**12 V marine deep cycle battery: product brief**

**Who and why**
- Owners of small boats and caravans run a trolling motor or lights for hours and sometimes crank an engine.
- They carry the battery ashore, top it up with water and expect it to fit the tray they have.

**Electrical targets**
- 12 V nominal, rechargeable, lead-acid.
- 25 A for two hours; 650 A for 30 seconds.

**Fit**
- Group 27 tray: base 286 × 168 mm, tray sides 50 mm high.
- Locker space: 350 long, 195 wide and 260 mm high, with any carrying gear put away.
- Both cables arrive along one long side.
- Clamp cables: SAE J537 posts, taper 1:9, 17 mm high, foot 19.5 mm (positive) and 17.9 mm (negative).
- Ring lugs: 3/8-16 UNC positive, 5/16-18 UNC negative, at least 12 mm of free thread, tightened to 10 and 6 Nm.

**Use**
- Filled mass 25 kg at most. One person carries it, with at least 30 mm of finger room.
- The carrying gear must not let go at three times the weight.
- The owner reaches every cell for water with nothing more than a screwdriver.
- A spark at the terminals must not light the gas inside.
- Salt spray and hull slamming.

**Volume and cost**
- 500,000 a year.
- Factory cost below $60.

**Maker**
- A plastics moulding and metal casting plant. Hand work must stay short.
- It is not cleared to handle lead or its compounds. The first builds, which approve fit, tools and assembly, must do without them and may stay dry. Report what that costs in function.

The designer's answer:

**What the brief fixes**

A lead-acid cell gives about 2.1 V, so six in series give 12.6 V. I size the current path for 750 A, some 15% over the brief, and aim at 6 A/mm², or 125 mm². I estimate 24.5 kg in lead, so three times the weight is 24.5 × 9.81 × 3 = 721 N. I size the carrying gear for 780 N, 8% more, or 390 N at each end.

**Decisions**

1. **Six cells in one row.** The cells stand at 47.15 mm pitch along the case. Each holds five positive and six negative plates, 145 × 125 mm. Two rows of three would leave room for plates about 74 mm wide. The same plate face then takes ten positives, a stack of 10 × 7.2 + 1.8 = 73.8 mm in a cell 81.2 mm wide. It fits, but it would double the plates to cast and paste.

2. **Every second element turned round.** The joints then zigzag between the long sides, and six cells bring both terminals out on one side, 44 mm off the centre line. The terminal castings stay 155 mm apart.

3. **Joints through the partitions.** A bar over each partition would interrupt the seal between cell and cover. Instead, two strap tabs are welded through a 12 mm hole drilled at 30°. Its opening is π/4 × 12² / cos 30° = 131 mm². The slanted drill passes about 2 mm over the next rim. The hole lies above the acid.

4. **Zinc and cement for the first builds.** With lead excluded, grids, straps, inner posts and terminals are zinc, which melts low and casts thin, and the paste is poured cement. This has a plain price: cement stores no charge and zinc dissolves in sulphuric acid. These builds stay dry, though the case has room for 3.6 litres. Batteries for service need lead alloys and lead oxide paste in the same shapes.

5. **Plates that can be pasted and held.** Positives are 2.8 mm thick and negatives 1.8. Cross wires only 0.7 mm deep alternate between the faces, so the paste flows past them and is keyed. Negatives 2.5 mm thick would bring the battery to 26.5 kg, 1.5 kg over the limit. Case ribs press each stack by 0.5 mm against hull slamming, and rests 17 mm high keep that much room under the plates for shed paste.

6. **A carrying strap that sinks.** The vent caps top out at 214.5 mm. Under a 260 mm limit, a fixed handle 20 mm deep leaves 25.5 mm for fingers, less than the 30 asked. A rope handle lies flat but needs threading and knotting by hand. I choose one stiff PP bail that slides 37.5 mm in sockets. Raised, it gives 37.5 mm of finger room; lowered, its top is at 234.5 mm. The sockets sit on ledges 16 mm deep at the ends; on the long sides they would make 168 + 32 = 200 mm, over the 195 allowed.

7. **Snap tongues, no screws.** Each strap end goes down behind a bridge until a tongue 12.7 mm wide catches under a ledge by 2.6 mm. At proof load it bears 390 / (12.7 × 2.6) = 12 MPa.

8. **Two vent caps for six cells.** Six single caps would need six flame arresters and six pulls. Each of my caps plugs three wells with thin flared lips and shares one porous disc. Gas leaves only through the disc and a passage cored in the lid, on the side away from the terminals. Bells and a splash guard keep spray off the disc, and sloping floors return it. A 1.5 mm gap under the edge takes a screwdriver.

9. **One casting for post and stud.** Post, arm and stud boss are one piece, moulded into the cover. Rings lengthen the path for creeping acid; a hexagon and a dovetailed foot resist turning. The 316 stainless stud only clamps the lug, which takes its current from the boss. A red cap marks the positive post.

**Making the pieces**

- **Case, cover, strap, cap and vent pieces:** injection moulded, the post cap in LDPE and the rest in PP, which resists acid and welds. The case cores have 0.5° of draft, so partitions grow from 1.3 mm at the rim to 4.6 at the floor. Side slides form the ledges.
- **Terminals, grids and plate straps:** die cast, with draft on the terminals and straps and open windows in the grids. The terminal's rings need split slides.
- **Inner posts:** sawn from 13 mm rod and tumbled; they are too thick to die cast with a 6 mm strap.
- **Studs:** cold headed, with rolled threads.
- **Bought:** ribbed PE separator envelopes, 153 × 128 × 1.35 mm, sintered PP discs, 12 × 3 mm, and stainless spring washers for the studs.

**Order of assembly**

1. Paste and cure the grids; envelope the positives.
2. Stack the plates and cast on their straps, with inner posts in the end cells.
3. Lower the elements in, alternately turned, and weld the tabs through the partitions.
4. Heat seal the cover, which already holds its terminals and its stamped warning, to walls and partitions.
5. Fuse the inner posts into the terminals and leak test each cell.
6. Fill and charge, only once the plates are lead.
7. Weld the vent caps together and press them in.
8. Push on the red cap, snap in the strap and pack two spring washers with the battery.

**Check against the brief**

The model that follows still lacks the thicker strap legs called for here. They hold up its release, as they alter the moulds of strap and case. The tray's inside width and the inner post's size, both still open below, hold it up too. The packed washers and the stamped warning are not drawn either, but they alter no mould.

- **Tray:** met in length and height, open in width. The foot is 282.7 × 168 mm, growing to 286 under the ledges. The lowered strap ends 122 mm up, clear of the tray sides. Across, 168 mm in 168 leaves no play for moulding tolerance or bulging walls: the buyer must say how wide the tray is inside, or the case must become narrower.
- **Locker space:** met as drawn, 318 × 173 × 234.5 mm with the strap down, in 350 × 195 × 260. The length must be checked again with the thicker legs and their ledges.
- **Finger room:** met, 37.5 mm against 30.
- **Mass:** not shown yet. I estimate 24.5 kg in lead, only 0.5 kg under the limit, and the thicker strap legs add to it. The pieces must be added up with those legs, and a filled battery weighed. Against negatives of 2.5 mm, the 36 thinner ones save 36 × 145 × 125 × 0.7 mm³ = 457 cm³ of plate at about 5.6 g/cm³. Acid at 1.27 g/cm³ takes its room, which leaves 457 × (5.6 − 1.27) = 2.0 kg off the 26.5. The case ribs are deeper to match.
- **12 V, 25 A for two hours:** missed in the first builds, which store nothing. In lead I estimate about 135 minutes with negatives 2.5 mm thick. At 1.8 mm those of one cell hold about 540 g of active lead, or 540 / 3.87 = 140 Ah, of which two hours take 50 Ah, or 36%. That may still shorten the time, so it is to be tested.
- **650 A:** to be tested in lead. Plate straps run at 650 / 125 = 5.2 A/mm². The weak place is the negative post's sleeve just below its fused length: 87 mm², or 7.5 A/mm² when the cable is on the stud. That exceeds my 6 A/mm², but only over the 7 mm down to the thick collar. With lead at 0.00021 Ω·mm²/mm and 0.035 W/mm°C, this length makes 650² × 0.00021 × 7 / 87 = 7 W and gets 7 × 7 / (2 × 0.035 × 87) = 8 °C hotter than the collar. That leaves out the inner post: at 650 / 133 = 4.9 A/mm² and 0.00146 J/mm³°C, 30 seconds warm it by at least 4.9² × 0.00021 × 30 / 0.00146 = 104 °C if no heat flows off. The whole path's heat must be worked out before the post's size is settled, and the test must measure it with the cable on the stud.
- **Cable fits:** met, with standard posts, 14.5 mm of free thread (12 are asked, so the spring washer may take 2.5 at most) and both terminals near one long side.
- **Nut torque:** to be tested. 10 Nm pulls about 5.2 kN. A head 17 mm across its flats would press the lead at 29 MPa, and a boss 16.2 mm wide would bear 39 MPa under the lug. The positive stud's head is therefore 19 mm across, for 22 MPa, and the boss 19.2 mm wide, which gives π/4 × (19.2² − 9.5²) = 219 mm² and 24 MPa. The negative stud's head grows likewise, to 17 mm. Lead will still creep under both, so a spring washer, packed with the battery, goes under each nut to keep the clamp; a creep test must settle the sizes of all three.
- **Three times the weight:** missed. I expect the strap to hold but keep a permanent bend. Even in ordinary carrying I estimate that its legs come within 8% of yield at the guides' edges, so there is next to no reserve there. The legs must be thick enough there to stay below yield at 780 N. Stiffer legs also draw more of the bending, so their thickness has to be worked out together with the bail's corners, and then tested; the ledges grow with them, into 350 − 318 = 32 mm of spare locker.
- **Watering:** met in layout, with the strap held up or taken off and two caps to lever out. The force is to be tested.
- **Spark protection, salt spray, slamming:** to be tested. There is no valve, so an overturned battery can leak. The cover is hot stamped with a warning to keep it upright.
- **Cost:** not costed. Pieces and hand work must be priced against the $60, at 500,000 a year, before release. Two shared vent caps, the one-piece snap-in strap, moulded-in terminals and the single row of cells serve it.

design.py (build123d, millimetres) builds the pieces and their assembly, and ends with product, the parts list, where each made piece names the folder of its shop programs. Its other words: bodies: what moves as one, the first standing still; joins: how the copies of a body hold; joints: a tree, each at 0 in the pose drawn; after: joints that move first; holds_by: the pair that keeps a setting, or hand, or load; loose: taken away before the rest moves; flexible: thin and springy; stops: copies that meet at the end of a range; order: each copy with the way it comes from, and how far; show: about six seconds of the product at work; set: formed after fitting; comes_out: pulls right out; limbs: a latch, tab or flap that bends as part of its piece; yearly: how many are made in a year; spec: the ratings, loads, sizes and flows of such a product; tools: tool points with their payload; fills: oil, gas, sand, potting or vacuum in a vessel, not drawn.

FILE: design.py
"""12 V flooded marine deep cycle battery, BCI Group 27, with dual terminals."""
from math import radians, tan

from build123d import *


LEAD = "zinc"
PASTE = "cement"
DRAFT, RIB_DRAFT = 1, 0.5
UPWARD = (Align.CENTER, Align.MIN)

CASE_W, CASE_H, CASE_R, FOOT_R = 168, 194, 4, 3
CASE_L = 286
RELIEF_W, RELIEF_H = 26, 1
CELLS = 6
WALL, PARTITION, FLOOR = 2.2, 1.3, 3  # walls at their top
CORE_DRAFT = 0.5
CELL_PITCH = (CASE_L - 2 * WALL + PARTITION) / CELLS
CELL_W, CELL_L, CELL_R = CASE_W - 2 * WALL, CELL_PITCH - PARTITION, 2.5
CELL_YS = [(k - (CELLS - 1) / 2) * CELL_PITCH for k in range(CELLS)]
REST_Z, REST_T, REST_PITCH = 20, 3, 28  # plate rests, each under an upright of the grids
RIB_Z, RIB_T, RIB_CREST, RIB_LEAD = 130, 2, 0.5, 15  # ribs that grip the elements
END = CASE_L / 2
LIP, LIP_Z = 2, 182.5
LEDGE_Z, LEDGE_T, LEDGE_FLAT = 188.5, 3, 57
LEDGE_OUT = 16
RAIL_Z, RAIL_T, RAIL_HALF = 174.5, 3, 78.5
GUSSET_XS, GUSSET_T, GUSSET_Z = (19, 49.5), 2.2, 164
BRIDGE_GROOVES, BRIDGE_GROOVE_W = ((31, 185.8), (24, 181.5), (19, 177.5)), 1.6
SOCKET_Z, SOCKET_PLAY, CATCH_W = RAIL_Z - 1, 0.3, 14
GUIDE_X, GUIDE_T, GUIDE_IN = 10.5, 2.4, 1.2

# Cover
COVER_W, COVER_Z, COVER_TOP, COVER_R, COVER_T = 173, 190.3, 199.5, 5, 2.5
COVER_L = CASE_L + COVER_W - CASE_W
PLINTH_TOP, PLINTH_OUT = 204.5, 1.5
WELL_D, WELL_TAPER, WELL_Z, WELL_WALL = 19, 1.5, 168, 1.7
SEAL_W, FORK_XS, FORK_W, FORK_T, FORK_H = 3.2, (-65, 12, 68), 8, 1.6, 6  # seal ribs, and the forks that lead the partitions onto them
SIGN_L, SIGN_W, SIGN_H, SIGN_OFF = 9, 2, 0.8, 23

# Vent caps, with heights from the plinth
VENT_X, VENT_W, VENT_L = -18, 48.5, 135
VENT_YS = (CELL_YS[1], CELL_YS[4])
VENT_CORNER, VENT_NECK, VENT_H, LID_T, LID_IN = 7.5, 1.5, 7.7, 2.3, 1.7
VENT_WALL, THIN, VENT_PLAY = 1.5, 1.2, 0.2
VENT_FLOOR = VENT_NECK + VENT_WALL
BARREL_L, BARREL_WALL, BARREL_PLAY, FUNNEL_Z, DRAIN_Z = 12, 0.8, 0.2, -5, -9
FLARE_L, FLARE_T, FLARE_GRIP = 4, 0.75, 0.25  # each barrel ends in a thin lip, this much larger than its well
DISH_R, DISH_FALL, BAFFLE_D, BAFFLE_Z = 32, 1.2, 11, -3
DISC_D, DISC_T, DISC_LAND, OUTLET_W, OUTLET_H, OUTLET_Z = 12, 3, 1.2, 4, 2, 0.4
HOLDER_D, HOLDER_TOP, DISC_TOP, DISC_GRIP, WINDOW_W, WINDOW_H = 17, 6.2, 5.2, 0.2, 5, 3

# Terminals, with heights from the cover's top
POST_X, POST_Y, STUD_OFF = 44, COVER_L / 2 - 19.5, 33
PLUS, MINUS = Location((POST_X, -POST_Y, COVER_TOP), (0, 0, 90)), Location((POST_X, POST_Y, COVER_TOP), (0, 0, -90))
POS_POST, NEG_POST, POST_H, POST_TAPER = 19.5, 17.9, 17, 1 / 9  # battery post, SAE J537 / EN 50342
POS_STUD, POS_PITCH = 25.4 * 3 / 8, 25.4 / 16  # 3/8-16 UNC
NEG_STUD, NEG_PITCH = 25.4 * 5 / 16, 25.4 / 18  # 5/16-18 UNC
FLANGE_D, FLANGE_W, FLANGE_H = 33.5, 28.5, 2.5
COLLAR_D, ARM_W, COLLAR_H, BOSS_H, STUD_TOP = 23.5, 22, 7.5, 10, 24.5
POST_TOP = COLLAR_H + POST_H
HEAD_AF, HEAD_H, HEAD_Z = {POS_STUD: 19, NEG_STUD: 17}, 4, -2.5  # the heads lie deep in the anchors
STUD_L = STUD_TOP - HEAD_Z
SHANK_D, SHANK_AF, SHANK_L, RING_H, RING_PITCH, RINGS = 19, 20.5, 13, 1.2, 3, 3
ANCHOR_D, ANCHOR_L = 27, 3.5  # takes the nut's torque and the cable's prying
ROD_D, ROD_PLAY, BURN = 13, 0.15, 10  # inner post, its play in the bushing, and how deep the two are fused
CAP_WALL, CAP_GRIP = 0.8, 0.3  # the cap is 0.3 narrower, to stretch over a standard post
CAP_SKIRT_D, CAP_TOP = 26, 26

# Carry strap: a bail of I section, whose outer flange is the fluted band
BAND_W, BAND_TOP = 16.6, 272
BAND_R, HAUNCH_R, ARM_H, GRIP_H, GRIP_R = 24, 22, 14, 20, 16
LEG_T, LEG_FLANGE, TOP_FLANGE, WEB = 7.4, 2.6, 4.4, 4
TAIL_Y = COVER_L / 2 + SOCKET_PLAY
BAND_Y = TAIL_Y + LEG_T
TAIL_W, WAIST_W, TIP_W, TIP_Z = 31.4, 27, 16, 159.5
TONGUE_W, TONGUE_ROOT, TONGUE_TOP, SLIT = 12.7, 170, 189.7, 1.3
TONGUE_T, BARB_OUT, TRACK_W, TRACK_TOP = 2.4, 3, 16, 191.5
CATCH_Z = LEDGE_Z - LEDGE_T
TAIL = ((TIP_W, TIP_Z, 5), (TAIL_W, 167, 2), (TAIL_W, 169.5, 2), (WAIST_W, 171.5, 1),  # width, height and radius at each corner
        (WAIST_W, RAIL_Z, 1), (TAIL_W, RAIL_Z + RAIL_T, 2), (TAIL_W, 197, 14), (BAND_W, 210, 18))
FLUTES, FLUTE_R, FLUTE_DEEP = ((-4.2, 213), (0, 209.5), (4.2, 213)), 1.1, 0.7
GRIP_D, GRIP_Z = 20, 265
GRIP_L, FINS, FIN_T, FIN_PITCH = 110, 14, 2.8, 8
STOW = BAND_TOP - GRIP_H - (PLINTH_TOP + VENT_H + LID_T)
GROOVE_W, GROOVE_Y, GROOVE_TOP = GUIDE_T + 1.4, TAIL_Y + GUIDE_IN + 0.7, LEDGE_Z + STOW  # before its draft

# Elements: about 80 Ah in lead; 750 A pass lugs of 151 mm2, straps of 125, tabs of 125, welds of 131 and posts of 133
POSITIVES, NEGATIVES = 5, 6  # plates in a cell
PLATE_W, PLATE_H, POS_T = 145, 125, 2.8
NEG_T = 1.8
FRAME, TOP_FRAME, WIRE, CROSS_WIRE, CROSS_DEEP, COLUMNS, ROWS = 2.5, 5, 1.5, 1.2, 0.7, 10, 12
ROW = (PLATE_H - FRAME - TOP_FRAME) / ROWS
LUG_W, LUG_H, LUG_IN = 14, 12, 4
SEP_T, SEP_WEB, SEP_SEAM, SEP_OVER = 1.3, 0.25, 4, 3  # as pressed in the cell, from 1.35 over the ribs
PLATE_PITCH = POS_T + NEG_T + 2 * SEP_T
STACK = POSITIVES * PLATE_PITCH + NEG_T
PLATE_Z = REST_Z + SEP_WEB  # the positives stand in their envelopes, the negatives on the bare rests
STRAP_W, STRAP_T, STRAP_L = 21, 6, 44
STRAP_Z = PLATE_Z + PLATE_H + LUG_H - LUG_IN
ROD_L, ROD_Y, ROD_SEAT_D, ROD_SEAT_H = COVER_TOP + POST_TOP - STRAP_Z - STRAP_T, POST_Y - CELL_YS[-1], 19, 8
TAB_T, TAB_W, WELD_D, WELD_H, DENT_D, DENT = 7, 20, 12, 23, 10, 1.25  # the welds lie above the acid
WELD_SLANT = 30


def run(height, angle):
    """How far a drafted face leans over a height."""
    return height * tan(radians(angle))


def level(z):
    return Plane.XY.offset(z)


def sides(builder):
    return builder.faces().filter_by(Plane.XY, reverse=True)


def plate_ys(count):
    return [(k - (count - 1) / 2) * PLATE_PITCH for k in range(count)]


def both_sides(half):
    """A symmetric outline from the points of its right half."""
    return [*half, *[(-x, y) for x, y in reversed(half)]]


def element_rib(deep):
    """A rib toward +x. Only its flanks have draft: the narrow crest is plumb, and its sloping top leads the element in."""
    with BuildPart() as rib:
        with BuildSketch():
            Polygon((0, -RIB_CREST / 2), (deep, -RIB_T / 2), (deep, RIB_T / 2), (0, RIB_CREST / 2), align=None)
        extrude(amount=RIB_Z + RIB_LEAD)
        draft(sides(rib).filter_by(Plane.YZ, reverse=True), level(RIB_Z), RIB_DRAFT)
        split(bisect_by=Plane((0, 0, RIB_Z), z_dir=(RIB_LEAD, 0, -deep - 0.1)))
    return rib.part


def cell_room():
    """One cell, less its plate rests and the ribs that press the element's faces and locate its edges."""
    face_rib, edge_rib = Pos(0, STACK / 2) * Rot(Z=90) * element_rib(4.3), Pos(PLATE_W / 2 + 0.2, PLATE_PITCH / 2) * element_rib(9.5)
    with BuildPart() as room:
        with BuildSketch(level(FLOOR)):
            RectangleRounded(CELL_W, CELL_L, CELL_R)
        extrude(amount=CASE_H - FLOOR)
        draft(sides(room), level(CASE_H), -CORE_DRAFT)
        with BuildSketch():
            with GridLocations(REST_PITCH, 0, 4, 1):
                Rectangle(REST_T, CELL_PITCH)
        extrude(amount=REST_Z, taper=RIB_DRAFT, mode=Mode.SUBTRACT)
        with PolarLocations(0, 2):
            add(edge_rib, mode=Mode.SUBTRACT)
            with GridLocations(3 * REST_PITCH, 0, 2, 1):
                add(face_rib, mode=Mode.SUBTRACT)
    return room.part


def socket_room():
    """The slot behind the bridge."""
    with BuildPart() as room:
        with BuildSketch(level(SOCKET_Z)):
            with Locations((0, END + 0.2)):
                Rectangle(TAIL_W + 2 * SOCKET_PLAY, BAND_Y + SOCKET_PLAY - END - 0.2, align=UPWARD)
        extrude(amount=LEDGE_Z - SOCKET_Z)
        draft(sides(room), level(RAIL_Z), -RIB_DRAFT)
    return room.part


def socket_guides():  # the outer two back the strap's tail, and the middle one runs in its track
    with BuildPart() as guides:
        with BuildSketch(level(SOCKET_Z)) as plan:
            for x, face in ((-GUIDE_X, TAIL_Y - 0.15), (0, TAIL_Y + GUIDE_IN), (GUIDE_X, TAIL_Y - 0.15)):
                with Locations((x, END - 1)):
                    Rectangle(GUIDE_T, face - END + 1, align=UPWARD)
        for z in (LEDGE_Z - 1, GUSSET_Z):
            extrude(plan.sketch, z - SOCKET_Z, taper=RIB_DRAFT)
        ends = guides.edges().filter_by(Axis.X).filter_by_position(Axis.Y, END, BAND_Y).group_by(Axis.Z)
        chamfer(ends[0] + ends[-1], 1.5)
    return guides.part


def catch_room():
    """Three pockets core the bridge; the strap's tongue catches under the roof of the middle one."""
    with BuildPart() as room:
        with BuildSketch(level(SOCKET_Z)):
            with Locations((0, BAND_Y)):
                Rectangle(CATCH_W, BARB_OUT + SOCKET_PLAY, align=UPWARD)
                with GridLocations(WAIST_W, 0, 2, 1):
                    Rectangle(4, 2, align=UPWARD)
        extrude(amount=CATCH_Z - SOCKET_Z, taper=RIB_DRAFT)
    return room.part


def end_ledge():
    """Ledge, rail, gussets and grooved bridge of one end wall."""
    root, front = END - 1, END + LEDGE_OUT
    with BuildPart() as ledge:
        for z, thick, half in ((CATCH_Z, LEDGE_T, CASE_W / 2 - CASE_R), (RAIL_Z, RAIL_T, RAIL_HALF)):
            with BuildPart() as shelf:
                with BuildSketch(level(z)) as plan:
                    Polygon(*both_sides([(half, root), (half - 1, END + LIP), (LEDGE_FLAT, front)]), align=None)
                    fillet(plan.vertices().group_by(Axis.Y)[-1], 20)
                extrude(amount=thick)
                draft(shelf.faces().filter_by(Plane.XY).filter_by_position(Axis.Z, 0, LEDGE_Z - 1), Plane.ZX.offset(front), RIB_DRAFT)
                if z == RAIL_Z:
                    fillet(shelf.edges().filter_by(Axis.Y, tolerance=25), 1.2)
        for x in (*GUSSET_XS, *[-x for x in GUSSET_XS]):
            with BuildPart() as gusset:
                with BuildSketch(Plane.YZ.offset(x)):
                    Polygon((root, GUSSET_Z), (END + 1.5, GUSSET_Z + 0.3), (front, RAIL_Z), (front, CATCH_Z), (root, CATCH_Z), align=None)
                extrude(amount=GUSSET_T / 2, both=True)
                draft(gusset.faces().filter_by(Plane.YZ), Plane.ZX.offset(END), DRAFT)
                fillet(gusset.edges().filter_by_position(Axis.Z, GUSSET_Z + 1, RAIL_Z - 1), 0.6)
        with BuildSketch(level(RAIL_Z + 1)):
            Polygon(*both_sides([(GUSSET_XS[0], root), (GUSSET_XS[0], front)]), align=None)
        extrude(amount=CATCH_Z - RAIL_Z)
        corners = ledge.edges().filter_by(Axis.Y, tolerance=2).filter_by_position(Axis.Z, RAIL_Z + RAIL_T, CATCH_Z)
        fillet(corners.filter_by_position(Axis.X, -LEDGE_FLAT, LEDGE_FLAT), 1)
        with BuildSketch(Plane.XZ.offset(-front)):
            for length, z in BRIDGE_GROOVES:
                with Locations((0, z)):
                    SlotOverall(length, BRIDGE_GROOVE_W)
        extrude(amount=0.7, mode=Mode.SUBTRACT)
        fillet(ledge.edges(Select.LAST).group_by(Axis.Y)[0], 0.6)
    return ledge.part


def weld_places():
    """The middle of each intercell weld, on alternate sides."""
    return [(-POST_X * (-1) ** k, y + CELL_PITCH / 2, STRAP_Z + WELD_H) for k, y in enumerate(CELL_YS[:-1])]


def weld_hole(slant):
    with BuildPart() as hole:
        Cylinder(WELD_D / 2, 2 * WELD_D, rotation=(90 - slant, 0, 0))
        Box(TAB_W, 3 * PARTITION, TAB_W, mode=Mode.INTERSECT)
    return hole.part


def make_case(drilled=True):
    with BuildPart() as case:
        with BuildSketch(Plane.YZ):
            Polygon(*both_sides([(END - run(LEDGE_Z, CORE_DRAFT), 0), (END, LEDGE_Z - 1)]), align=None)
        extrude(amount=CASE_W / 2, both=True)
        fillet(case.edges().group_by(Axis.Z)[1], CASE_R)
        fillet(case.edges().group_by(Axis.Z)[0], FOOT_R)
        with BuildSketch(Plane.XZ):
            Trapezoid(RELIEF_W, RELIEF_H, 35, align=UPWARD)
        extrude(amount=END, both=True, mode=Mode.SUBTRACT)
        with BuildPart() as lip:
            with BuildSketch(level(LIP_Z)):
                RectangleRounded(CASE_W + 2 * LIP, CASE_L + 2 * LIP, CASE_R + LIP)
            extrude(amount=LEDGE_Z - LIP_Z)
            chamfer(lip.edges().group_by(Axis.Z)[0], LIP + 0.4)
            with BuildSketch(Plane.XZ):  # the lip runs out under the ledges
                Polygon(*both_sides([(RAIL_HALF, LIP_Z), (RAIL_HALF - 12, CATCH_Z + 0.2)]), align=None)
            extrude(amount=END + LIP, both=True, mode=Mode.SUBTRACT)
        with BuildSketch(level(LEDGE_Z)):
            RectangleRounded(CASE_W, CASE_L, CASE_R)
        extrude(amount=CASE_H - LEDGE_Z, taper=DRAFT)
        ledge, socket, catch, guides, cell = end_ledge(), socket_room(), catch_room(), socket_guides(), cell_room()
        with PolarLocations(0, 2):
            add(ledge)
            add([socket, catch], mode=Mode.SUBTRACT)
            add(guides)
        fillet(case.faces().filter_by(Plane.XY).sort_by(Axis.Z)[-2].outer_wire().edges(), 0.7)
        with GridLocations(0, CELL_PITCH, 1, CELLS):
            add(cell, mode=Mode.SUBTRACT)
        if drilled:
            add([Pos(place) * weld_hole(WELD_SLANT) for place in weld_places()], mode=Mode.SUBTRACT)
    return case.part


def vent_plan(inset):
    """The vent cap's outline with its cut corners, drawn in by inset."""
    with BuildSketch() as plan:
        Rectangle(VENT_W - 2 * inset, VENT_L - 2 * inset)
        chamfer(plan.vertices(), VENT_CORNER - inset + run(inset, 22.5))
    return plan.sketch


def shank():
    """The bushing's shank: its rings seal in the cover, and its hexagon keeps it from turning."""
    r = SHANK_D / 2
    rings = [(r + out, -COVER_T - k * RING_PITCH - down) for k in range(RINGS) for out, down in ((0, 0), (RING_H, 0.4), (RING_H, 1.4), (0, 1.8))]
    with BuildPart() as part:
        with BuildSketch(Plane.XZ):
            Polygon((0, -SHANK_L), (r, -SHANK_L), *reversed(rings), (r, 0), (0, 0), align=None)
        revolve()
        with BuildSketch():
            RegularPolygon(SHANK_AF / 2, 6, major_radius=False)
        extrude(amount=-RING_PITCH)
    return part.part


def anchor():
    """The dovetailed foot under the stud."""
    with BuildPart() as part:
        Cone(ANCHOR_D / 2, ANCHOR_D / 2 - 1, ANCHOR_L, align=(Align.CENTER, Align.CENTER, Align.MAX))
    return part.part


def hanging_cone(radius, top, bottom):
    with BuildPart() as cone:
        with Locations((0, 0, (top + bottom) / 2)):
            Cone(radius - run(top - bottom, WELL_TAPER), radius, top - bottom)
    return cone.part


def cover_body():
    """The cover's outside, with plinths and polarity signs."""
    with BuildPart() as body:
        with BuildSketch(level(COVER_Z)):
            RectangleRounded(COVER_W, COVER_L, COVER_R)
        extrude(amount=COVER_TOP - COVER_Z, taper=2.5)
        fillet(body.edges().group_by(Axis.Z)[-1], 1.5)
        plinth = vent_plan(-PLINTH_OUT)
        with BuildSketch(level(COVER_TOP)):
            with Locations(*[(VENT_X, y) for y in VENT_YS]):
                add(plinth)
        extrude(amount=PLINTH_TOP - COVER_TOP, taper=7)
        with BuildSketch(level(COVER_TOP)):
            with Locations((POST_X + SIGN_OFF, POST_Y), (POST_X + SIGN_OFF, -POST_Y)):
                SlotOverall(SIGN_L, SIGN_W, rotation=90)
            with Locations((POST_X + SIGN_OFF, -POST_Y)):
                SlotOverall(SIGN_L, SIGN_W)
        extrude(amount=SIGN_H)
    return body.part


def fork():
    """Hangs across a seal rib, and combs a bowed partition into line."""
    slot = PARTITION / 2 + 0.25
    with BuildPart() as part:
        with BuildSketch(level(COVER_TOP - COVER_T)):
            Rectangle(FORK_T, FORK_W)
        extrude(amount=CASE_H - FORK_H - COVER_TOP + COVER_T, taper=DRAFT)
        with BuildSketch(Plane.YZ):
            Polygon(*both_sides([(FORK_W / 2 - 1, CASE_H - FORK_H), (slot, CASE_H - 1.5), (slot, CASE_H)]), align=None)
        extrude(amount=FORK_T, both=True, mode=Mode.SUBTRACT)
    return part.part


def make_cover():
    with BuildPart() as rooms:  # gas room over each cell; the ribs between are sealed to the partitions
        with BuildSketch(level(CASE_H)):
            Rectangle(CASE_W, CASE_L)
        extrude(amount=COVER_TOP - COVER_T - CASE_H)
        hollow = vent_plan(COVER_T - PLINTH_OUT)
        with BuildSketch(level(COVER_TOP - COVER_T)):
            with Locations(*[(VENT_X, y) for y in VENT_YS]):
                add(hollow)
        extrude(amount=PLINTH_TOP - COVER_TOP, taper=7)
        with BuildSketch(level(CASE_H)):
            with GridLocations(0, CELL_PITCH, 1, CELLS):
                RectangleRounded(CELL_W, CELL_L, CELL_R)
            with GridLocations(0, CELL_PITCH, 1, CELLS - 1):
                Rectangle(CASE_W, SEAL_W, mode=Mode.SUBTRACT)
        extrude(amount=PLINTH_TOP - CASE_H, taper=DRAFT, mode=Mode.INTERSECT)
    wells = [(VENT_X, y) for y in CELL_YS]
    posts = [(POST_X, side * POST_Y) for side in (-1, 1)]
    studs = [(POST_X, side * (POST_Y - STUD_OFF)) for side in (-1, 1)]
    with BuildPart() as cover:
        add(cover_body())
        with BuildSketch(level(COVER_Z)):
            RectangleRounded(CASE_W + 0.8, CASE_L + 0.8, CASE_R)
        extrude(amount=CASE_H - COVER_Z, taper=2, mode=Mode.SUBTRACT)
        chamfer(cover.faces().sort_by(Axis.Z)[0].inner_wires()[0].edges(), 0.7)
        add(rooms.part, mode=Mode.SUBTRACT)
        add([Pos(x, y) * fork() for x in FORK_XS for _, y, _ in weld_places()])
        for places, top, bottom, radius, room in (  # fill wells and bosses round the bushings
                (wells, PLINTH_TOP - COVER_T, WELL_Z, WELL_D / 2 + WELL_WALL, hanging_cone(WELL_D / 2, PLINTH_TOP, WELL_Z)),
                (posts, COVER_TOP - COVER_T, COVER_TOP - SHANK_L, SHANK_AF / 2 + RING_H + WALL, Pos(Z=COVER_TOP) * Rot(Z=90) * shank()),
                (studs, COVER_TOP - COVER_T, CASE_H, ANCHOR_D / 2 + WALL, Pos(Z=COVER_TOP) * anchor())):
            boss = hanging_cone(radius, top, bottom)
            with Locations(*places):
                add(boss)
                add(room, mode=Mode.SUBTRACT)
        with BuildSketch(Plane.YZ.offset(VENT_X)):  # slots let gas out when acid covers a well's mouth
            with Locations(*[(y, WELL_Z) for y in CELL_YS]):
                Trapezoid(3, LEDGE_Z - WELL_Z, 90 - DRAFT, align=UPWARD)
        extrude(amount=WELL_D, mode=Mode.SUBTRACT)
    return cover.part


def bushing_bore():
    """A funnel that finds the inner post and leads it up to where it is burnt in."""
    top = ROD_D / 2 + ROD_PLAY
    neck = top + run(BURN, 0.6)
    throat = neck + run(POST_TOP - BURN + SHANK_L, DRAFT)
    with BuildPart() as bore:
        with BuildSketch(Plane.XZ):
            Polygon((0, -SHANK_L), (SHANK_D / 2 - 1, -SHANK_L), (throat, 2.5 - SHANK_L), (neck, POST_TOP - BURN), (top, POST_TOP), (0, POST_TOP), align=None)
        revolve()
    return bore.part


def make_stud(d):  # bare: the nut comes with the cable
    with BuildPart() as stud:
        with BuildSketch():
            RegularPolygon(HEAD_AF[d] / 2, 6, major_radius=False)
        extrude(amount=HEAD_H)
        Cylinder(d / 2, STUD_L, rotation=(0, 0, 90), align=(Align.CENTER, Align.CENTER, Align.MIN))
        chamfer(stud.edges().sort_by(Axis.Z)[-1], 0.7)
    return stud.part


def keyhole(d, width):
    """A circle round the post, with an arm out to the stud."""
    with BuildSketch() as plan:
        Circle(d / 2)
        with Locations((STUD_OFF / 2, 0)):
            SlotCenterToCenter(STUD_OFF, width)
        fillet(plan.vertices().filter_by_position(Axis.X, 1, d / 2), 1)
    return plan.sketch


def make_bushing(post_d, stud_d):
    """Dual terminal, with its arm along x."""
    with BuildPart() as bushing:
        with BuildSketch():
            add(keyhole(FLANGE_D + 2, FLANGE_W + 2))
        extrude(amount=0.7)
        with BuildSketch():
            add(keyhole(FLANGE_D, FLANGE_W))
        extrude(amount=FLANGE_H, taper=4)
        fillet(bushing.faces().filter_by(Plane.XY).sort_by(Axis.Z)[1].inner_wires()[0].edges(), 0.9)
        with BuildSketch(level(FLANGE_H)):
            add(keyhole(COLLAR_D, ARM_W))
        extrude(amount=COLLAR_H - FLANGE_H, taper=4)
        fillet(bushing.faces().filter_by(Plane.XY).sort_by(Axis.Z)[-2].inner_wires()[0].edges(), 0.5)
        fillet(bushing.edges().group_by(Axis.Z)[-1], 0.4)
        with Locations((STUD_OFF, 0, (COLLAR_H + BOSS_H) / 2)):
            Cone(ARM_W / 2 - 0.8, ARM_W / 2 - 1, BOSS_H - COLLAR_H)
        chamfer(bushing.edges().sort_by(Axis.Z)[-1], 0.4)
        with Locations((0, 0, COLLAR_H + POST_H / 2)):
            Cone(post_d / 2, (post_d - POST_H * POST_TAPER) / 2, POST_H)
        foot, top = bushing.edges(Select.LAST).filter_by(GeomType.CIRCLE).sort_by(Axis.Z)
        fillet([foot, top], 1)
        with Locations((STUD_OFF / 2 - 1, 0, COLLAR_H - 0.8)):  # half-round dimple on the arm
            with Locations(Rot(0, 17, 0) * Rot(0, 0, 90)):
                Cylinder(2.6, 2, arc_size=180, align=(Align.CENTER, Align.MIN, Align.MIN), mode=Mode.SUBTRACT)
        add([shank(), Pos(STUD_OFF, 0) * anchor()])
        add([bushing_bore(), Pos(STUD_OFF, 0, HEAD_Z) * make_stud(stud_d)], mode=Mode.SUBTRACT)
    return bushing.part


def cap_notch():  # clears the terminal's arm; its sloping sides steer the cap on, and cam it off when it is twisted
    top, start = COLLAR_H + 0.1, 5.2
    with BuildPart() as notch:
        with BuildSketch(Plane.XZ):
            Polygon((start - top + FLANGE_H, FLANGE_H), (CAP_SKIRT_D, FLANGE_H), (CAP_SKIRT_D, top), (start, top), align=None)
        extrude(amount=CAP_SKIRT_D, both=True)
    return notch.part


def make_post_cap():
    foot = (POS_POST - CAP_GRIP) / 2
    top = foot - POST_H * POST_TAPER / 2
    skirt, shoulder = CAP_SKIRT_D / 2, COLLAR_H + 1.2
    with BuildPart() as cap:
        with BuildSketch(Plane.XZ) as section:
            Polygon((0, POST_TOP + 0.3), (top, POST_TOP + 0.3), (foot, COLLAR_H + 0.2), (skirt - CAP_WALL - 0.1, COLLAR_H + 0.2), (skirt - CAP_WALL, FLANGE_H),
                    (skirt, FLANGE_H), (skirt - 0.1, shoulder), (foot + CAP_WALL, shoulder), (top + CAP_WALL, CAP_TOP), (0, CAP_TOP), align=None)
            for x, radius in ((top + CAP_WALL, 2.5), (top, 1.2), (foot, 1), (foot + CAP_WALL, 0.6), (skirt - 0.1, 0.7)):
                fillet(section.vertices().filter_by_position(Axis.X, x - 0.001, x + 0.001), radius)
        revolve()
        add(cap_notch(), mode=Mode.SUBTRACT)
    return cap.part


def cross_wires(thick):
    return [(0, (-1) ** k * (thick - CROSS_DEEP) / 2, FRAME + k * ROW) for k in range(1, ROWS)]


def make_grid(thick):
    """Frame, lug and uprights from bar to bar. Their feet and the cross wires, on alternate faces, are shallow, which keys the paste."""
    wide, high = PLATE_W - 2 * FRAME, ROWS * ROW
    with BuildPart() as grid:
        with BuildSketch(Plane.XZ.offset(-thick / 2)):
            Rectangle(PLATE_W, PLATE_H, align=UPWARD)
            with Locations((POST_X, PLATE_H)):
                Rectangle(LUG_W, LUG_H, align=UPWARD)
            with Locations((0, FRAME)):
                Rectangle(wide, high, align=UPWARD, mode=Mode.SUBTRACT)
            with Locations((0, FRAME + ROW - CROSS_WIRE / 2)):
                with GridLocations(wide / COLUMNS, 0, COLUMNS - 1, 1):
                    Rectangle(WIRE, high - ROW + CROSS_WIRE, align=UPWARD)
        extrude(amount=thick)
        with Locations(*cross_wires(thick)):
            Box(wide, CROSS_DEEP, CROSS_WIRE)
        with Locations((0, (CROSS_DEEP - thick) / 2, FRAME + ROW / 2)):
            with GridLocations(wide / COLUMNS, 0, COLUMNS - 1, 1):
                Box(FRAME, CROSS_DEEP, ROW)
    return grid.part


def make_paste(thick):
    """Fills the grid, flush with its frame."""
    with BuildPart() as paste:
        with Locations((0, 0, PLATE_H / 2)):
            Box(PLATE_W - FRAME, thick, PLATE_H - FRAME)
        add(make_grid(thick), mode=Mode.SUBTRACT)
    return paste.part


def make_separator():
    """Envelope, folded below and crimped at both sides, with its ribs toward the positive plate."""
    half, edge, rib = POS_T / 2 + SEP_T, PLATE_W / 2, SEP_T - SEP_WEB
    with BuildPart() as envelope:
        with BuildSketch():
            Polygon(*both_sides([(edge - SEP_OVER, -half), (edge + SEP_SEAM, -SEP_WEB), (edge + SEP_SEAM, SEP_WEB), (edge - SEP_OVER, half)]), align=None)
        extrude(amount=PLATE_H + SEP_OVER)
        with BuildSketch(level(SEP_WEB)):
            Polygon(*both_sides([(edge - SEP_OVER, SEP_WEB - half), (edge + SEP_SEAM - 0.15, 0), (edge - SEP_OVER, half - SEP_WEB)]), align=None)
            with GridLocations(PLATE_W / COLUMNS, POS_T + rib, COLUMNS, 2):
                Rectangle(0.8, rib, mode=Mode.SUBTRACT)
        extrude(amount=PLATE_H + SEP_OVER, mode=Mode.SUBTRACT)
    return envelope.part


def lug_row(lugs):
    """The lugs of a cell's like plates, as they stand in their strap."""
    with BuildPart() as row:
        with BuildSketch(level(LUG_IN if lugs == POSITIVES else LUG_IN - SEP_WEB)):
            with GridLocations(0, PLATE_PITCH, 1, lugs):
                Rectangle(LUG_W, POS_T if lugs == POSITIVES else NEG_T)
        extrude(amount=-LUG_H)
    return row.part


def strap_bar(lugs):
    """The bar that is cast onto the lugs of like plates."""
    with BuildPart() as bar:
        with BuildSketch():
            RectangleRounded(STRAP_W, STRAP_L, 0.6)
        extrude(amount=STRAP_T, taper=DRAFT)
        add(lug_row(lugs), mode=Mode.SUBTRACT)
    return bar.part


def partition_side():
    """The partition's drafted face, as a plate strap meets it."""
    return Plane(Pos(0, CELL_L / 2, CASE_H - STRAP_Z) * Rot(X=-90 - CORE_DRAFT))


def make_cell_strap(lugs, squeezed=True):
    """Plate strap whose tab is cast to lie flat on the partition at +y. The electrode's dent gives the lead that fills the hole."""
    with BuildPart() as strap:
        with BuildSketch():
            with Locations((0, CELL_L / 2)):
                Rectangle(TAB_W, 2 * TAB_T)
        extrude(amount=WELD_H + TAB_W / 2 + 1, taper=DRAFT)
        fillet(strap.edges().group_by(Axis.Z)[-1].filter_by(Axis.Y), TAB_W / 2 - 2)
        split(bisect_by=partition_side(), keep=Keep.BOTTOM)
        add(strap_bar(lugs))
        if squeezed:
            add(Pos(0, CELL_PITCH / 2, WELD_H) * weld_hole(WELD_SLANT if lugs == NEGATIVES else -WELD_SLANT))
            split(bisect_by=Plane.ZX.offset(CELL_PITCH / 2), keep=Keep.BOTTOM)
            with BuildSketch(Plane.XZ.offset(TAB_T - CELL_L / 2 - run(WELD_H, DRAFT) - DENT)):
                with Locations((0, WELD_H)):
                    Circle(DENT_D / 2)
            extrude(amount=TAB_T, taper=-20, mode=Mode.SUBTRACT)
        add(lug_row(lugs), mode=Mode.SUBTRACT)
    return strap.part


def make_inner_post():  # cut from rod and cast in, as it is too thick to die cast with its strap
    with BuildPart() as post:
        Cylinder(ROD_D / 2, ROD_L, align=(Align.CENTER, Align.CENTER, Align.MIN))
    return post.part


def make_post_strap(lugs):
    with BuildPart() as strap:
        add(strap_bar(lugs))
        with Locations((0, ROD_Y, STRAP_T + ROD_SEAT_H / 2)):
            Cone(ROD_SEAT_D / 2, ROD_SEAT_D / 2 - 1, ROD_SEAT_H)
            Cylinder(ROD_D / 2, ROD_SEAT_H, mode=Mode.SUBTRACT)
    return strap.part


def barrel_side(depth, out=0):
    """A point of a barrel's section, which follows the well's taper."""
    return WELL_D / 2 - BARREL_PLAY - run(depth, WELL_TAPER) + out, -depth


def dishes(z, inset):
    """The chamber's floor falls toward each barrel, so that acid runs back to its own cell."""
    with BuildPart() as part:
        with Locations((0, 0, z - DISH_FALL / 2)):
            with GridLocations(0, CELL_PITCH, 1, 3):
                Cone(WELL_D / 2 - 2, DISH_R, DISH_FALL)
        with BuildSketch():
            add(vent_plan(inset))
        extrude(amount=VENT_H, mode=Mode.INTERSECT)
    return part.part


def barrel_room():
    """The inside of a barrel, down to the drain hole in its funnel."""
    with BuildPart() as room:
        with BuildSketch(Plane.XZ):
            Polygon((0, DRAIN_Z), (2, DRAIN_Z), (2.1, DRAIN_Z + 0.8), barrel_side(-FUNNEL_Z - 1.2, -BARREL_WALL),
                    barrel_side(-VENT_FLOOR, -BARREL_WALL), (0, VENT_FLOOR), align=None)
        revolve()
    return room.part


def vent_room():
    """The gas chamber that three barrels share."""
    barrel = barrel_room()
    with BuildPart() as room:
        with BuildSketch(level(VENT_H)):
            add(vent_plan(VENT_WALL))
        extrude(amount=VENT_FLOOR - VENT_H)
        draft(sides(room), level(VENT_H), -DRAFT)
        add(dishes(VENT_FLOOR, LID_IN + THIN + 0.5))
        with GridLocations(0, CELL_PITCH, 1, 3):
            add(barrel)
    return room.part


def make_vent_body():
    proud = BARREL_PLAY + FLARE_GRIP / 2
    side = ((-FUNNEL_Z, -2 * BARREL_WALL - 0.2), (-FUNNEL_Z, -BARREL_WALL - 0.2), (BARREL_L - FLARE_L, -FLARE_T), (BARREL_L, proud - FLARE_T),
            (BARREL_L, proud), (BARREL_L - FLARE_L, 0), (-VENT_NECK, 0))
    with BuildPart() as barrel:  # its skirt hangs free below the funnel, so that the lip gives to a hand's push
        with BuildSketch(Plane.XZ):
            Polygon((0, DRAIN_Z), (3, DRAIN_Z), *[barrel_side(*point) for point in side], (0, VENT_NECK), align=None)
        revolve()
    with BuildPart() as body:
        with BuildSketch(level(VENT_NECK)):
            add(vent_plan(0))
        extrude(amount=VENT_H - VENT_NECK, taper=2)
        with BuildSketch():  # the rim stops on the plinth and leaves a gap to pry in
            add(vent_plan(LID_IN))
            add(vent_plan(LID_IN + THIN), mode=Mode.SUBTRACT)
        extrude(amount=VENT_NECK)
        add(dishes(VENT_NECK, LID_IN + THIN / 2))
        with GridLocations(0, CELL_PITCH, 1, 3):
            add(barrel.part)
        add(vent_room(), mode=Mode.SUBTRACT)
    return body.part


def outlet():  # cored in the lid from over the disc to its edge, so that no joint lets gas past the disc
    with BuildPart() as passage:
        with BuildSketch(Plane.YZ.offset(-VENT_W / 2)):
            with Locations((0, OUTLET_Z)):
                SlotOverall(OUTLET_W, OUTLET_H)
        extrude(amount=VENT_W / 2 - DISC_D / 3, taper=RIB_DRAFT)
    return passage.part


def make_vent_lid():
    with BuildPart() as lid:
        with BuildSketch():  # the skirt is located by the body's wall and welded to its floor
            add(vent_plan(LID_IN))
            add(vent_plan(LID_IN + THIN), mode=Mode.SUBTRACT)
        extrude(amount=VENT_FLOOR - VENT_H)
        draft(sides(lid), Plane.XY, -DRAFT)
        with BuildSketch():
            add(vent_plan(LID_IN))
        extrude(amount=LID_T, taper=10)
        fillet(lid.edges().group_by(Axis.Z)[-1], 0.5)
        with BuildSketch():  # the holder's weld land and the outlet's rib
            Circle(HOLDER_D / 2 - 0.5)
            Rectangle(VENT_W / 2 - LID_IN - THIN / 2, OUTLET_W + 2, align=(Align.MAX, Align.CENTER))
        extrude(amount=HOLDER_TOP - VENT_H)
        with BuildSketch():  # a bell over each outer drain catches the spray
            with GridLocations(0, 2 * CELL_PITCH, 1, 2):
                Circle(BAFFLE_D / 2)
                Circle(BAFFLE_D / 2 - THIN, mode=Mode.SUBTRACT)
        extrude(amount=BAFFLE_Z - VENT_H)
        draft(lid.faces(Select.LAST).filter_by(GeomType.CYLINDER), Plane.XY, -DRAFT)
        for radius, mode in ((DISC_D / 2 - VENT_PLAY, Mode.ADD), (DISC_D / 2 - DISC_LAND, Mode.SUBTRACT)):  # spigot over the disc's rim
            Cylinder(radius, VENT_H - DISC_TOP, align=(Align.CENTER, Align.CENTER, Align.MAX), mode=mode)
        add(outlet(), mode=Mode.SUBTRACT)
    return lid.part


def holder_room():
    """The disc's tight seat with its lead-in, and the splash guard under it, whose shut floor falls to the window."""
    r, bore, seat = (DISC_D - DISC_GRIP) / 2, DISC_D / 2 - DISC_LAND, DISC_TOP - DISC_T
    with BuildPart() as room:
        with BuildSketch(Plane.XZ):
            Polygon((0, -WINDOW_H), (bore - 0.1, -WINDOW_H), (bore, seat), (r, seat), (r, DISC_TOP), (r + 0.3, HOLDER_TOP), (0, HOLDER_TOP), align=None)
        revolve()
        split(bisect_by=Plane(Pos(r, 0, -WINDOW_H) * Rot(Y=7)))
    return room.part


def holder_window():
    with BuildPart() as window:
        with BuildSketch(Plane.YZ):
            Rectangle(WINDOW_W, WINDOW_H, align=(Align.CENTER, Align.MAX))
        extrude(amount=VENT_W)
    return window.part


def make_disc_holder():
    r, flange, bottom = DISC_D / 2 + THIN, HOLDER_TOP - THIN, -WINDOW_H - 1
    with BuildPart() as holder:
        with BuildSketch(Plane.XZ):
            Polygon((0, bottom), (r - 1, bottom), (r + 0.2, flange), (HOLDER_D / 2, flange),
                    (HOLDER_D / 2, HOLDER_TOP), (0, HOLDER_TOP), align=None)
        revolve()
        add([holder_room(), holder_window()], mode=Mode.SUBTRACT)
    return holder.part


def make_flame_disc():  # porous, but drawn solid
    with BuildPart() as disc:
        Cylinder(DISC_D / 2, DISC_T, align=(Align.CENTER, Align.CENTER, Align.MAX))
    return disc.part


def arch(leg=0, top=0):
    """The bail's outline from the side, drawn in at its legs and its top."""
    with BuildSketch() as side:
        Polygon(*both_sides([(BAND_Y - leg, TIP_Z), (BAND_Y - leg, BAND_TOP - top)]), align=None)
        fillet(side.vertices().group_by(Axis.Y)[-1], BAND_R - leg)
    return side.sketch


def opening(leg=0, top=0):
    """The room under the bail, widened at its legs and its top."""
    y, z = TAIL_Y + leg, BAND_TOP + top
    with BuildSketch() as side:
        Polygon(*both_sides([(y + LEG_T, TIP_Z - 4), (y, TIP_Z + 5), (y, z - ARM_H), (GRIP_L / 2, z - GRIP_H)]), align=None)
        fillet(side.vertices().group_by(Axis.Y)[-1], HAUNCH_R + leg)
    return side.sketch


def flute(x, end_z):
    """A round groove over the whole band."""
    out = FLUTE_R - FLUTE_DEEP
    with BuildPart() as groove:
        with BuildLine(Plane.YZ.offset(x)) as path:
            FilletPolyline(*both_sides([(BAND_Y + out, z) for z in (end_z, BAND_TOP + out)]), radius=BAND_R + out)
        with BuildSketch(Plane(path.line @ 0, x_dir=(1, 0, 0), z_dir=path.line % 0)):
            Circle(FLUTE_R)
        sweep()
        chamfer(groove.faces().filter_by(GeomType.PLANE).edges(), FLUTE_R - 0.2)
    return groove.part


def side_pockets():  # core the bail out to its web, between the grip's fins and round the tracks
    wide, narrow = TRACK_W / 2 + LEG_FLANGE, (GROOVE_W + LEG_FLANGE) / 2
    with BuildPart() as pockets:
        with BuildSketch(Plane.YZ.offset(WEB / 2)):
            add(arch(LEG_FLANGE, TOP_FLANGE))
            add(opening(LEG_FLANGE, TOP_FLANGE), mode=Mode.SUBTRACT)
            with GridLocations(FIN_PITCH, 0, FINS, 1):
                Rectangle(FIN_T, BAND_TOP, align=UPWARD, mode=Mode.SUBTRACT)
            Rectangle(2 * BAND_Y, TIP_Z + 3.5, align=UPWARD, mode=Mode.SUBTRACT)
        extrude(amount=TAIL_W / 2, taper=-RIB_DRAFT)
        with BuildSketch(Plane.XZ):
            Polygon(*both_sides([(wide, TIP_Z), (wide, TRACK_TOP + 1), (narrow, TRACK_TOP + 8), (narrow, GROOVE_TOP), (1, GROOVE_TOP + 3)]), align=None)
        extrude(amount=BAND_Y, both=True, mode=Mode.SUBTRACT)
    return pockets.part


def track():
    """The room behind a tongue, which narrows to a groove up the leg; the socket's middle guide runs in it."""
    with BuildPart() as room:
        for z, half, floor in ((TIP_Z, TRACK_W / 2, BAND_Y - TONGUE_T), (TRACK_TOP, TRACK_W / 2, BAND_Y - TONGUE_T),
                               (TRACK_TOP + 4, GROOVE_W / 2, GROOVE_Y), (GROOVE_TOP, GROOVE_W / 2, GROOVE_Y)):
            lean = run(z - TONGUE_ROOT, RIB_DRAFT)
            with BuildSketch(level(z)):
                Polygon(*both_sides([(half - lean, END), (half - lean, floor - lean)]), align=None)
        loft(ruled=True)
    return room.part


def tongue_slits():
    """They free each tongue on three sides."""
    with BuildPart() as slits:
        with BuildSketch(Plane.XZ):
            with BuildLine():
                FilletPolyline(*both_sides([((TONGUE_W + SLIT) / 2, z + SLIT / 2) for z in (TONGUE_ROOT, TONGUE_TOP)]), radius=SLIT)
                offset(amount=SLIT / 2)
            make_face()
        extrude(amount=BAND_Y + BARB_OUT + 1, both=True)
    return slits.part


def make_carry_strap():  # stiff enough to keep its arch under the battery's weight
    with BuildPart() as strap:
        with BuildSketch(Plane.XZ) as outline:
            Polygon(*both_sides([*[(w / 2, z) for w, z, _ in TAIL], (BAND_W / 2, BAND_TOP)]), align=None)
            for _, z, radius in TAIL:
                fillet(outline.vertices().filter_by_position(Axis.Y, z - 0.001, z + 0.001), radius)
        extrude(amount=BAND_Y, both=True)
        with BuildPart() as grip:
            with Locations((0, 0, GRIP_Z)):
                with GridLocations(0, FIN_PITCH, 1, FINS):
                    Cylinder(GRIP_D / 2, FIN_T - 0.4, rotation=(90, 0, 0))
            fillet(grip.edges().filter_by(GeomType.CIRCLE), 0.9)
        with BuildSketch(Plane.YZ):
            add(arch())
        extrude(amount=TAIL_W, both=True, mode=Mode.INTERSECT)
        with BuildSketch(Plane.YZ):
            add(opening())
        extrude(amount=TAIL_W, both=True, taper=-RIB_DRAFT, mode=Mode.SUBTRACT)
        with BuildSketch(Plane.XZ):  # the underside is smooth and round for the fingers
            with Locations((0, BAND_TOP - GRIP_H)):
                Rectangle(GRIP_D, GRIP_D / 2)
                with Locations((0, -0.1)):
                    Circle(GRIP_R, align=UPWARD, mode=Mode.SUBTRACT)
        extrude(amount=GRIP_L, both=True, mode=Mode.SUBTRACT)
        hollows = [side_pockets(), track()]
        with PolarLocations(0, 2):
            add(hollows, mode=Mode.SUBTRACT)
        with BuildSketch(Plane.YZ):  # the barbs leave the tongues' roots free to bend
            Polygon((BAND_Y, RAIL_Z), (BAND_Y + BARB_OUT, CATCH_Z - 0.5), (BAND_Y + BARB_OUT, CATCH_Z), (BAND_Y - 1, CATCH_Z), align=None)
            mirror(about=Plane.YZ)
        extrude(amount=(TONGUE_W + SLIT) / 2, both=True)
        add([tongue_slits(), *[flute(x, z) for x, z in FLUTES]], mode=Mode.SUBTRACT)
        with BuildSketch(Plane.YZ):  # chamfered tips
            Polygon((BAND_Y - 0.5, TIP_Z), (BAND_Y + 0.5, TIP_Z), (BAND_Y + 0.5, TIP_Z + 10), align=None)
            mirror(about=Plane.YZ)
        extrude(amount=TAIL_W, both=True, mode=Mode.SUBTRACT)
    return strap.part

if __name__ == "__main__":
    # Every second element is turned round, which puts the six cells in series.
    turns = [Rot(Z=180 * k) for k in range(CELLS + 1)]
    positives = [Pos(0, y + dy, PLATE_Z) * turns[k] for k, y in enumerate(CELL_YS) for dy in plate_ys(POSITIVES)]
    negatives = [Pos(0, y + dy, REST_Z) * turns[k + 1] for k, y in enumerate(CELL_YS) for dy in plate_ys(NEGATIVES)]
    vents = [Pos(VENT_X, y, PLINTH_TOP) for y in VENT_YS]
    pos_grid, neg_grid, pos_paste, neg_paste = make_grid(POS_T), make_grid(NEG_T), make_paste(POS_T), make_paste(NEG_T)
    separator, inner_post, pos_strap, neg_strap = make_separator(), make_inner_post(), make_cell_strap(POSITIVES), make_cell_strap(NEGATIVES)
    vent_body, vent_lid, holder, disc = make_vent_body(), make_vent_lid(), make_disc_holder(), make_flame_disc()
    assembly = Compound(children=[
        Location() * make_case(),  # Case-1
        Location() * make_cover(),  # Cover-1
        Location() * make_carry_strap(),  # Carry strap-1
        PLUS * make_bushing(POS_POST, POS_STUD),  # Positive terminal-1
        MINUS * make_bushing(NEG_POST, NEG_STUD),  # Negative terminal-1
        PLUS * Pos(STUD_OFF, 0, HEAD_Z) * make_stud(POS_STUD),  # Positive stud-1
        MINUS * Pos(STUD_OFF, 0, HEAD_Z) * make_stud(NEG_STUD),  # Negative stud-1
        PLUS * make_post_cap(),  # Post cap-1
        *[place * vent_body for place in vents],  # Vent body
        *[place * Pos(Z=VENT_H) * vent_lid for place in vents],  # Vent lid
        *[place * holder for place in vents],  # Disc holder
        *[place * Pos(Z=DISC_TOP) * disc for place in vents],  # Flame arrester
        *[place * pos_grid for place in positives],  # Positive grid
        *[place * pos_paste for place in positives],  # Positive paste
        *[place * Pos(Z=-SEP_WEB) * separator for place in positives],  # Separator
        *[place * neg_grid for place in negatives],  # Negative grid
        *[place * neg_paste for place in negatives],  # Negative paste
        *[Pos(x, y + CELL_PITCH / 2, STRAP_Z) * turns[1] * pos_strap for x, y, _ in weld_places()],  # Positive cell strap
        *[Pos(x, y - CELL_PITCH / 2, STRAP_Z) * neg_strap for x, y, _ in weld_places()],  # Negative cell strap
        Pos(POST_X, CELL_YS[0], STRAP_Z) * turns[1] * make_post_strap(POSITIVES),  # Positive post strap-1
        Pos(POST_X, CELL_YS[-1], STRAP_Z) * make_post_strap(NEGATIVES),  # Negative post strap-1
        *[place * Pos(Z=POST_TOP - ROD_L) * inner_post for place in (PLUS, MINUS)],  # Inner post
    ])

UP, DOWN = [0, 0, 1], [0, 0, -1]
STRAPS = {"Positive": ["Positive post strap-1", *[f"Positive cell strap-{k}" for k in range(1, CELLS)]],
          "Negative": [*[f"Negative cell strap-{k}" for k in range(1, CELLS)], "Negative post strap-1"]}
PLATES = [(pole, cell, cell * count + k + 1) for pole, count in (("Positive", POSITIVES), ("Negative", NEGATIVES)) for cell in range(CELLS) for k in range(count)]


def put(name, way=UP, travel=30):
    return {"put": [name], "from": way, "travel": travel}


def plate_steps(pole, n):
    """Paste a grid, envelope it if it is positive, and lay it on the stack."""
    steps = [{"put": [f"{pole} grid-{n}"]}, {"put": [f"{pole} paste-{n}"], "in_place": "poured"}]
    if pole == "Positive":
        steps.append(put(f"Separator-{n}", DOWN, PLATE_H + 10))
    return [{"group": f"{pole} plate {n}", "steps": steps}, put(f"@{pole} plate {n}", [0, 1, 0], 10)]


def element_steps(cell):
    """Stack a cell's plates, cast on its straps and lower it into the case."""
    steps = plate_steps("Negative", cell * NEGATIVES + 1)
    for k in range(1, NEGATIVES):
        steps += plate_steps("Positive", cell * POSITIVES + k) + plate_steps("Negative", cell * NEGATIVES + k + 1)
    for n, straps in enumerate(STRAPS.values(), 1):
        steps += [put(f"Inner post-{n}")] * ("post" in straps[cell]) + [put(straps[cell])]
    return [{"group": f"element {cell + 1}", "steps": steps}, put(f"@element {cell + 1}", UP, CASE_H)]


def vent_steps(n):
    steps = [{"put": [f"Disc holder-{n}"]}, put(f"Flame arrester-{n}"), put(f"Vent lid-{n}"), put(f"Vent body-{n}", DOWN)]
    return [{"group": f"vent cap {n}", "steps": steps}, put(f"@vent cap {n}")]


def terminal_steps(pole):
    steps = [{"put": [f"{pole} stud-1"]}, put(f"{pole} terminal-1", DOWN)]
    return [{"group": f"{pole} terminal", "steps": steps}, put(f"@{pole} terminal")]


product = {
    "name": "12 V marine deep cycle battery, Group 27",
    "yearly": 500000,
    "pieces": {
        "Case": {"folder": "case", "material": "PP", "finish": "#2b2c30 plastic"},
        "Cover": {"folder": "cover", "material": "PP", "finish": "#2b2b2d plastic"},
        "Carry strap": {"folder": "carry_strap", "material": "PP", "finish": "#333333 plastic"},
        "Post cap": {"folder": "post_cap", "material": "LDPE", "finish": "#bd2833 plastic", "flexible": True},  # stretches over the post
        "Vent body": {"folder": "vent_body", "material": "PP", "finish": "#2b2b2d plastic", "flexible": True},  # only its barrels' lips spring
        "Vent lid": {"folder": "vent_lid", "material": "PP", "finish": "#2b2b2d plastic"},
        "Disc holder": {"folder": "disc_holder", "material": "PP", "finish": "#2b2b2d plastic"},
        "Positive terminal": {"folder": "positive_terminal", "material": LEAD, "finish": LEAD},
        "Negative terminal": {"folder": "negative_terminal", "material": LEAD, "finish": LEAD},
        "Positive stud": {"folder": "positive_stud", "material": "stainless steel 316", "finish": "stainless steel"},
        "Negative stud": {"folder": "negative_stud", "material": "stainless steel 316", "finish": "stainless steel"},
        "Positive grid": {"folder": "positive_grid", "material": LEAD, "finish": LEAD},
        "Negative grid": {"folder": "negative_grid", "material": LEAD, "finish": LEAD},
        "Positive paste": {"folder": "positive_paste", "material": PASTE, "finish": "#4a2f22 plastic"},
        "Negative paste": {"folder": "negative_paste", "material": PASTE, "finish": "#77797c plastic"},
        "Positive cell strap": {"folder": "positive_cell_strap", "material": LEAD, "finish": LEAD, "set": True},
        "Negative cell strap": {"folder": "negative_cell_strap", "material": LEAD, "finish": LEAD, "set": True},
        "Positive post strap": {"folder": "positive_post_strap", "material": LEAD, "finish": LEAD},
        "Negative post strap": {"folder": "negative_post_strap", "material": LEAD, "finish": LEAD},
        "Inner post": {"folder": "inner_post", "material": LEAD, "finish": LEAD},
        "Separator": {"bought": "ribbed microporous PE envelope separator 153 x 128 x 1.35", "material": "HDPE", "finish": "#d8d8d2 plastic", "grams": 6},
        "Flame arrester": {"bought": "porous sintered PP flame arrester disc 12 x 3", "material": "PP", "finish": "white plastic", "grams": 0.2},
    },
    "bodies": {
        "battery": ["Case-1"],
        "strap": ["Carry strap-1"],
        "post cap": ["Post cap-1"],
        **{f"vent cap {n}": [f"{piece}-{n}" for piece in ("Vent body", "Vent lid", "Disc holder", "Flame arrester")] for n in (1, 2)},
    },
    "joins": [
        ["Cover-1", "Case-1", "weld"],  # hot-plate seal on walls and partitions; the 1 mm that melts away is left off
        *[[f"{pole} terminal-1", f"{pole} stud-1", "overmould"] for pole in STRAPS],
        *[["Cover-1", f"{pole} terminal-1", "overmould"] for pole in STRAPS],
        *[[f"{pole} post strap-1", f"Inner post-{n}", "overmould"] for n, pole in enumerate(STRAPS, 1)],
        *[[f"Inner post-{n}", f"{pole} terminal-1", "weld"] for n, pole in enumerate(STRAPS, 1)],  # burnt in, which fills the play that is drawn
        *[[f"Negative cell strap-{k}", f"Positive cell strap-{k}", "weld"] for k in range(1, CELLS)],  # resistance weld in the partition
        *[[f"{pole} paste-{n}", f"{pole} grid-{n}", "overmould"] for pole, _, n in PLATES],
        *[[STRAPS[pole][cell], f"{pole} grid-{n}", "overmould"] for pole, cell, n in PLATES],
        *[[f"Vent lid-{n}", f"{piece}-{n}", "weld"] for piece in ("Vent body", "Disc holder") for n in (1, 2)],  # ultrasonic; energy directors are left off
        *[[f"Flame arrester-{n}", f"Disc holder-{n}", "weld"] for n in (1, 2)],  # ultrasonic shear joint all round the tight seat
    ],
    "joints": [
        {"name": "strap", "type": "slide", "on": "battery", "moves": "strap", "at": [0, 0, LEDGE_Z], "axis": UP, "range": [-STOW, 0], "holds_by": "posed"},
        {"name": "post cap", "type": "slide", "on": "battery", "moves": "post cap", "at": [POST_X, -POST_Y, COVER_TOP], "axis": UP, "range": [0, 30],
         "loose": True, "holds_by": ["Post cap-1", "Positive terminal-1"]},
        *[{"name": f"vent cap {n}", "type": "slide", "on": "battery", "moves": f"vent cap {n}", "at": [VENT_X, y, PLINTH_TOP], "axis": UP, "range": [0, 25],
           "comes_out": True, "holds_by": [f"Vent body-{n}", "Cover-1"]} for n, y in enumerate(VENT_YS, 1)],
    ],
    "stops": [*[{"joint": "strap", "at": 0, "between": [f"{end} tongue", "Case-1"]} for end in ("near", "far")],
              {"joint": "strap", "at": -STOW, "between": ["Carry strap-1", "Vent lid-1"]}],
    "limbs": [{"name": name, "of": "Carry strap-1", "at": [0, side * (BAND_Y - TONGUE_T / 2), TONGUE_ROOT], "axis": [side, 0, 0], "range": [0, 11], "after": {"strap": -1},
               "box": [[-TONGUE_W / 2 - 0.5, side * BAND_Y - 4, TONGUE_ROOT + 1], [TONGUE_W / 2 + 0.5, side * BAND_Y + 4, TONGUE_TOP + 0.5]]}
              for name, side in (("near tongue", -1), ("far tongue", 1))],  # pressed in with a screwdriver, to take the strap off
    "order": [
        {"put": ["Case-1"]},
        *[step for cell in range(CELLS) for step in element_steps(cell)],
        {"group": "cover", "steps": [*terminal_steps("Positive"), *terminal_steps("Negative"), put("Cover-1", DOWN)]},
        put("@cover", UP, 70),  # the tabs are welded before; post burning, leak test, acid and formation charge follow
        *vent_steps(1), *vent_steps(2),
        put("Post cap-1"),
        put("Carry strap-1", UP, 70),
    ],
    "show": [
        {"move": {"vent cap 1": 25, "vent cap 2": 25}, "seconds": 1.2},
        {"move": {"vent cap 1": 0, "vent cap 2": 0}, "seconds": 1.2},
        {"move": {"strap": -STOW}, "seconds": 1.2},
        {"move": {"post cap": 30}, "seconds": 1.2},
        {"move": {"post cap": 0, "strap": 0}, "seconds": 1.2},
    ],
    "fills": [{"in": "Case-1", "of": "electrolyte", "litres": 3.6}],
    "spec": {
        "size": [173, 318, 272], "grams": 24500,
        "volts": 12, "amps": 25, "ka": 2.5, "watts_lost": 3,  # the fuse is the boat's; in zinc and cement it stores no charge
        "mates": [["Positive terminal-1", "battery post +"], ["Negative terminal-1", "battery post -"],
                  ["Positive stud-1", "3/8-16"], ["Negative stud-1", "5/16-18"]],
        "swap": {"pull": UP, "grip": "Carry strap-1", "release": "cable clamps and the tray's belt", "live": False, "tools": True},
        "flows": [{"of": "gas", "in": [VENT_X, CELL_YS[k], WELL_Z + 10], "out": [VENT_X - VENT_W / 2 + 3, VENT_YS[k // 3], PLINTH_TOP + VENT_H + OUTLET_Z], "bore": 1}
                  for k in (0, 4)],  # from an outer and a middle cell; the flame arrester is porous but drawn solid
        "loads": [{"on": "Carry strap-1", "newtons": 780, "way": UP, "at": [0, 0, GRIP_Z]}],  # proof load: 8% over three times its weight in lead; the strap holds it, but keeps a set
    },
}
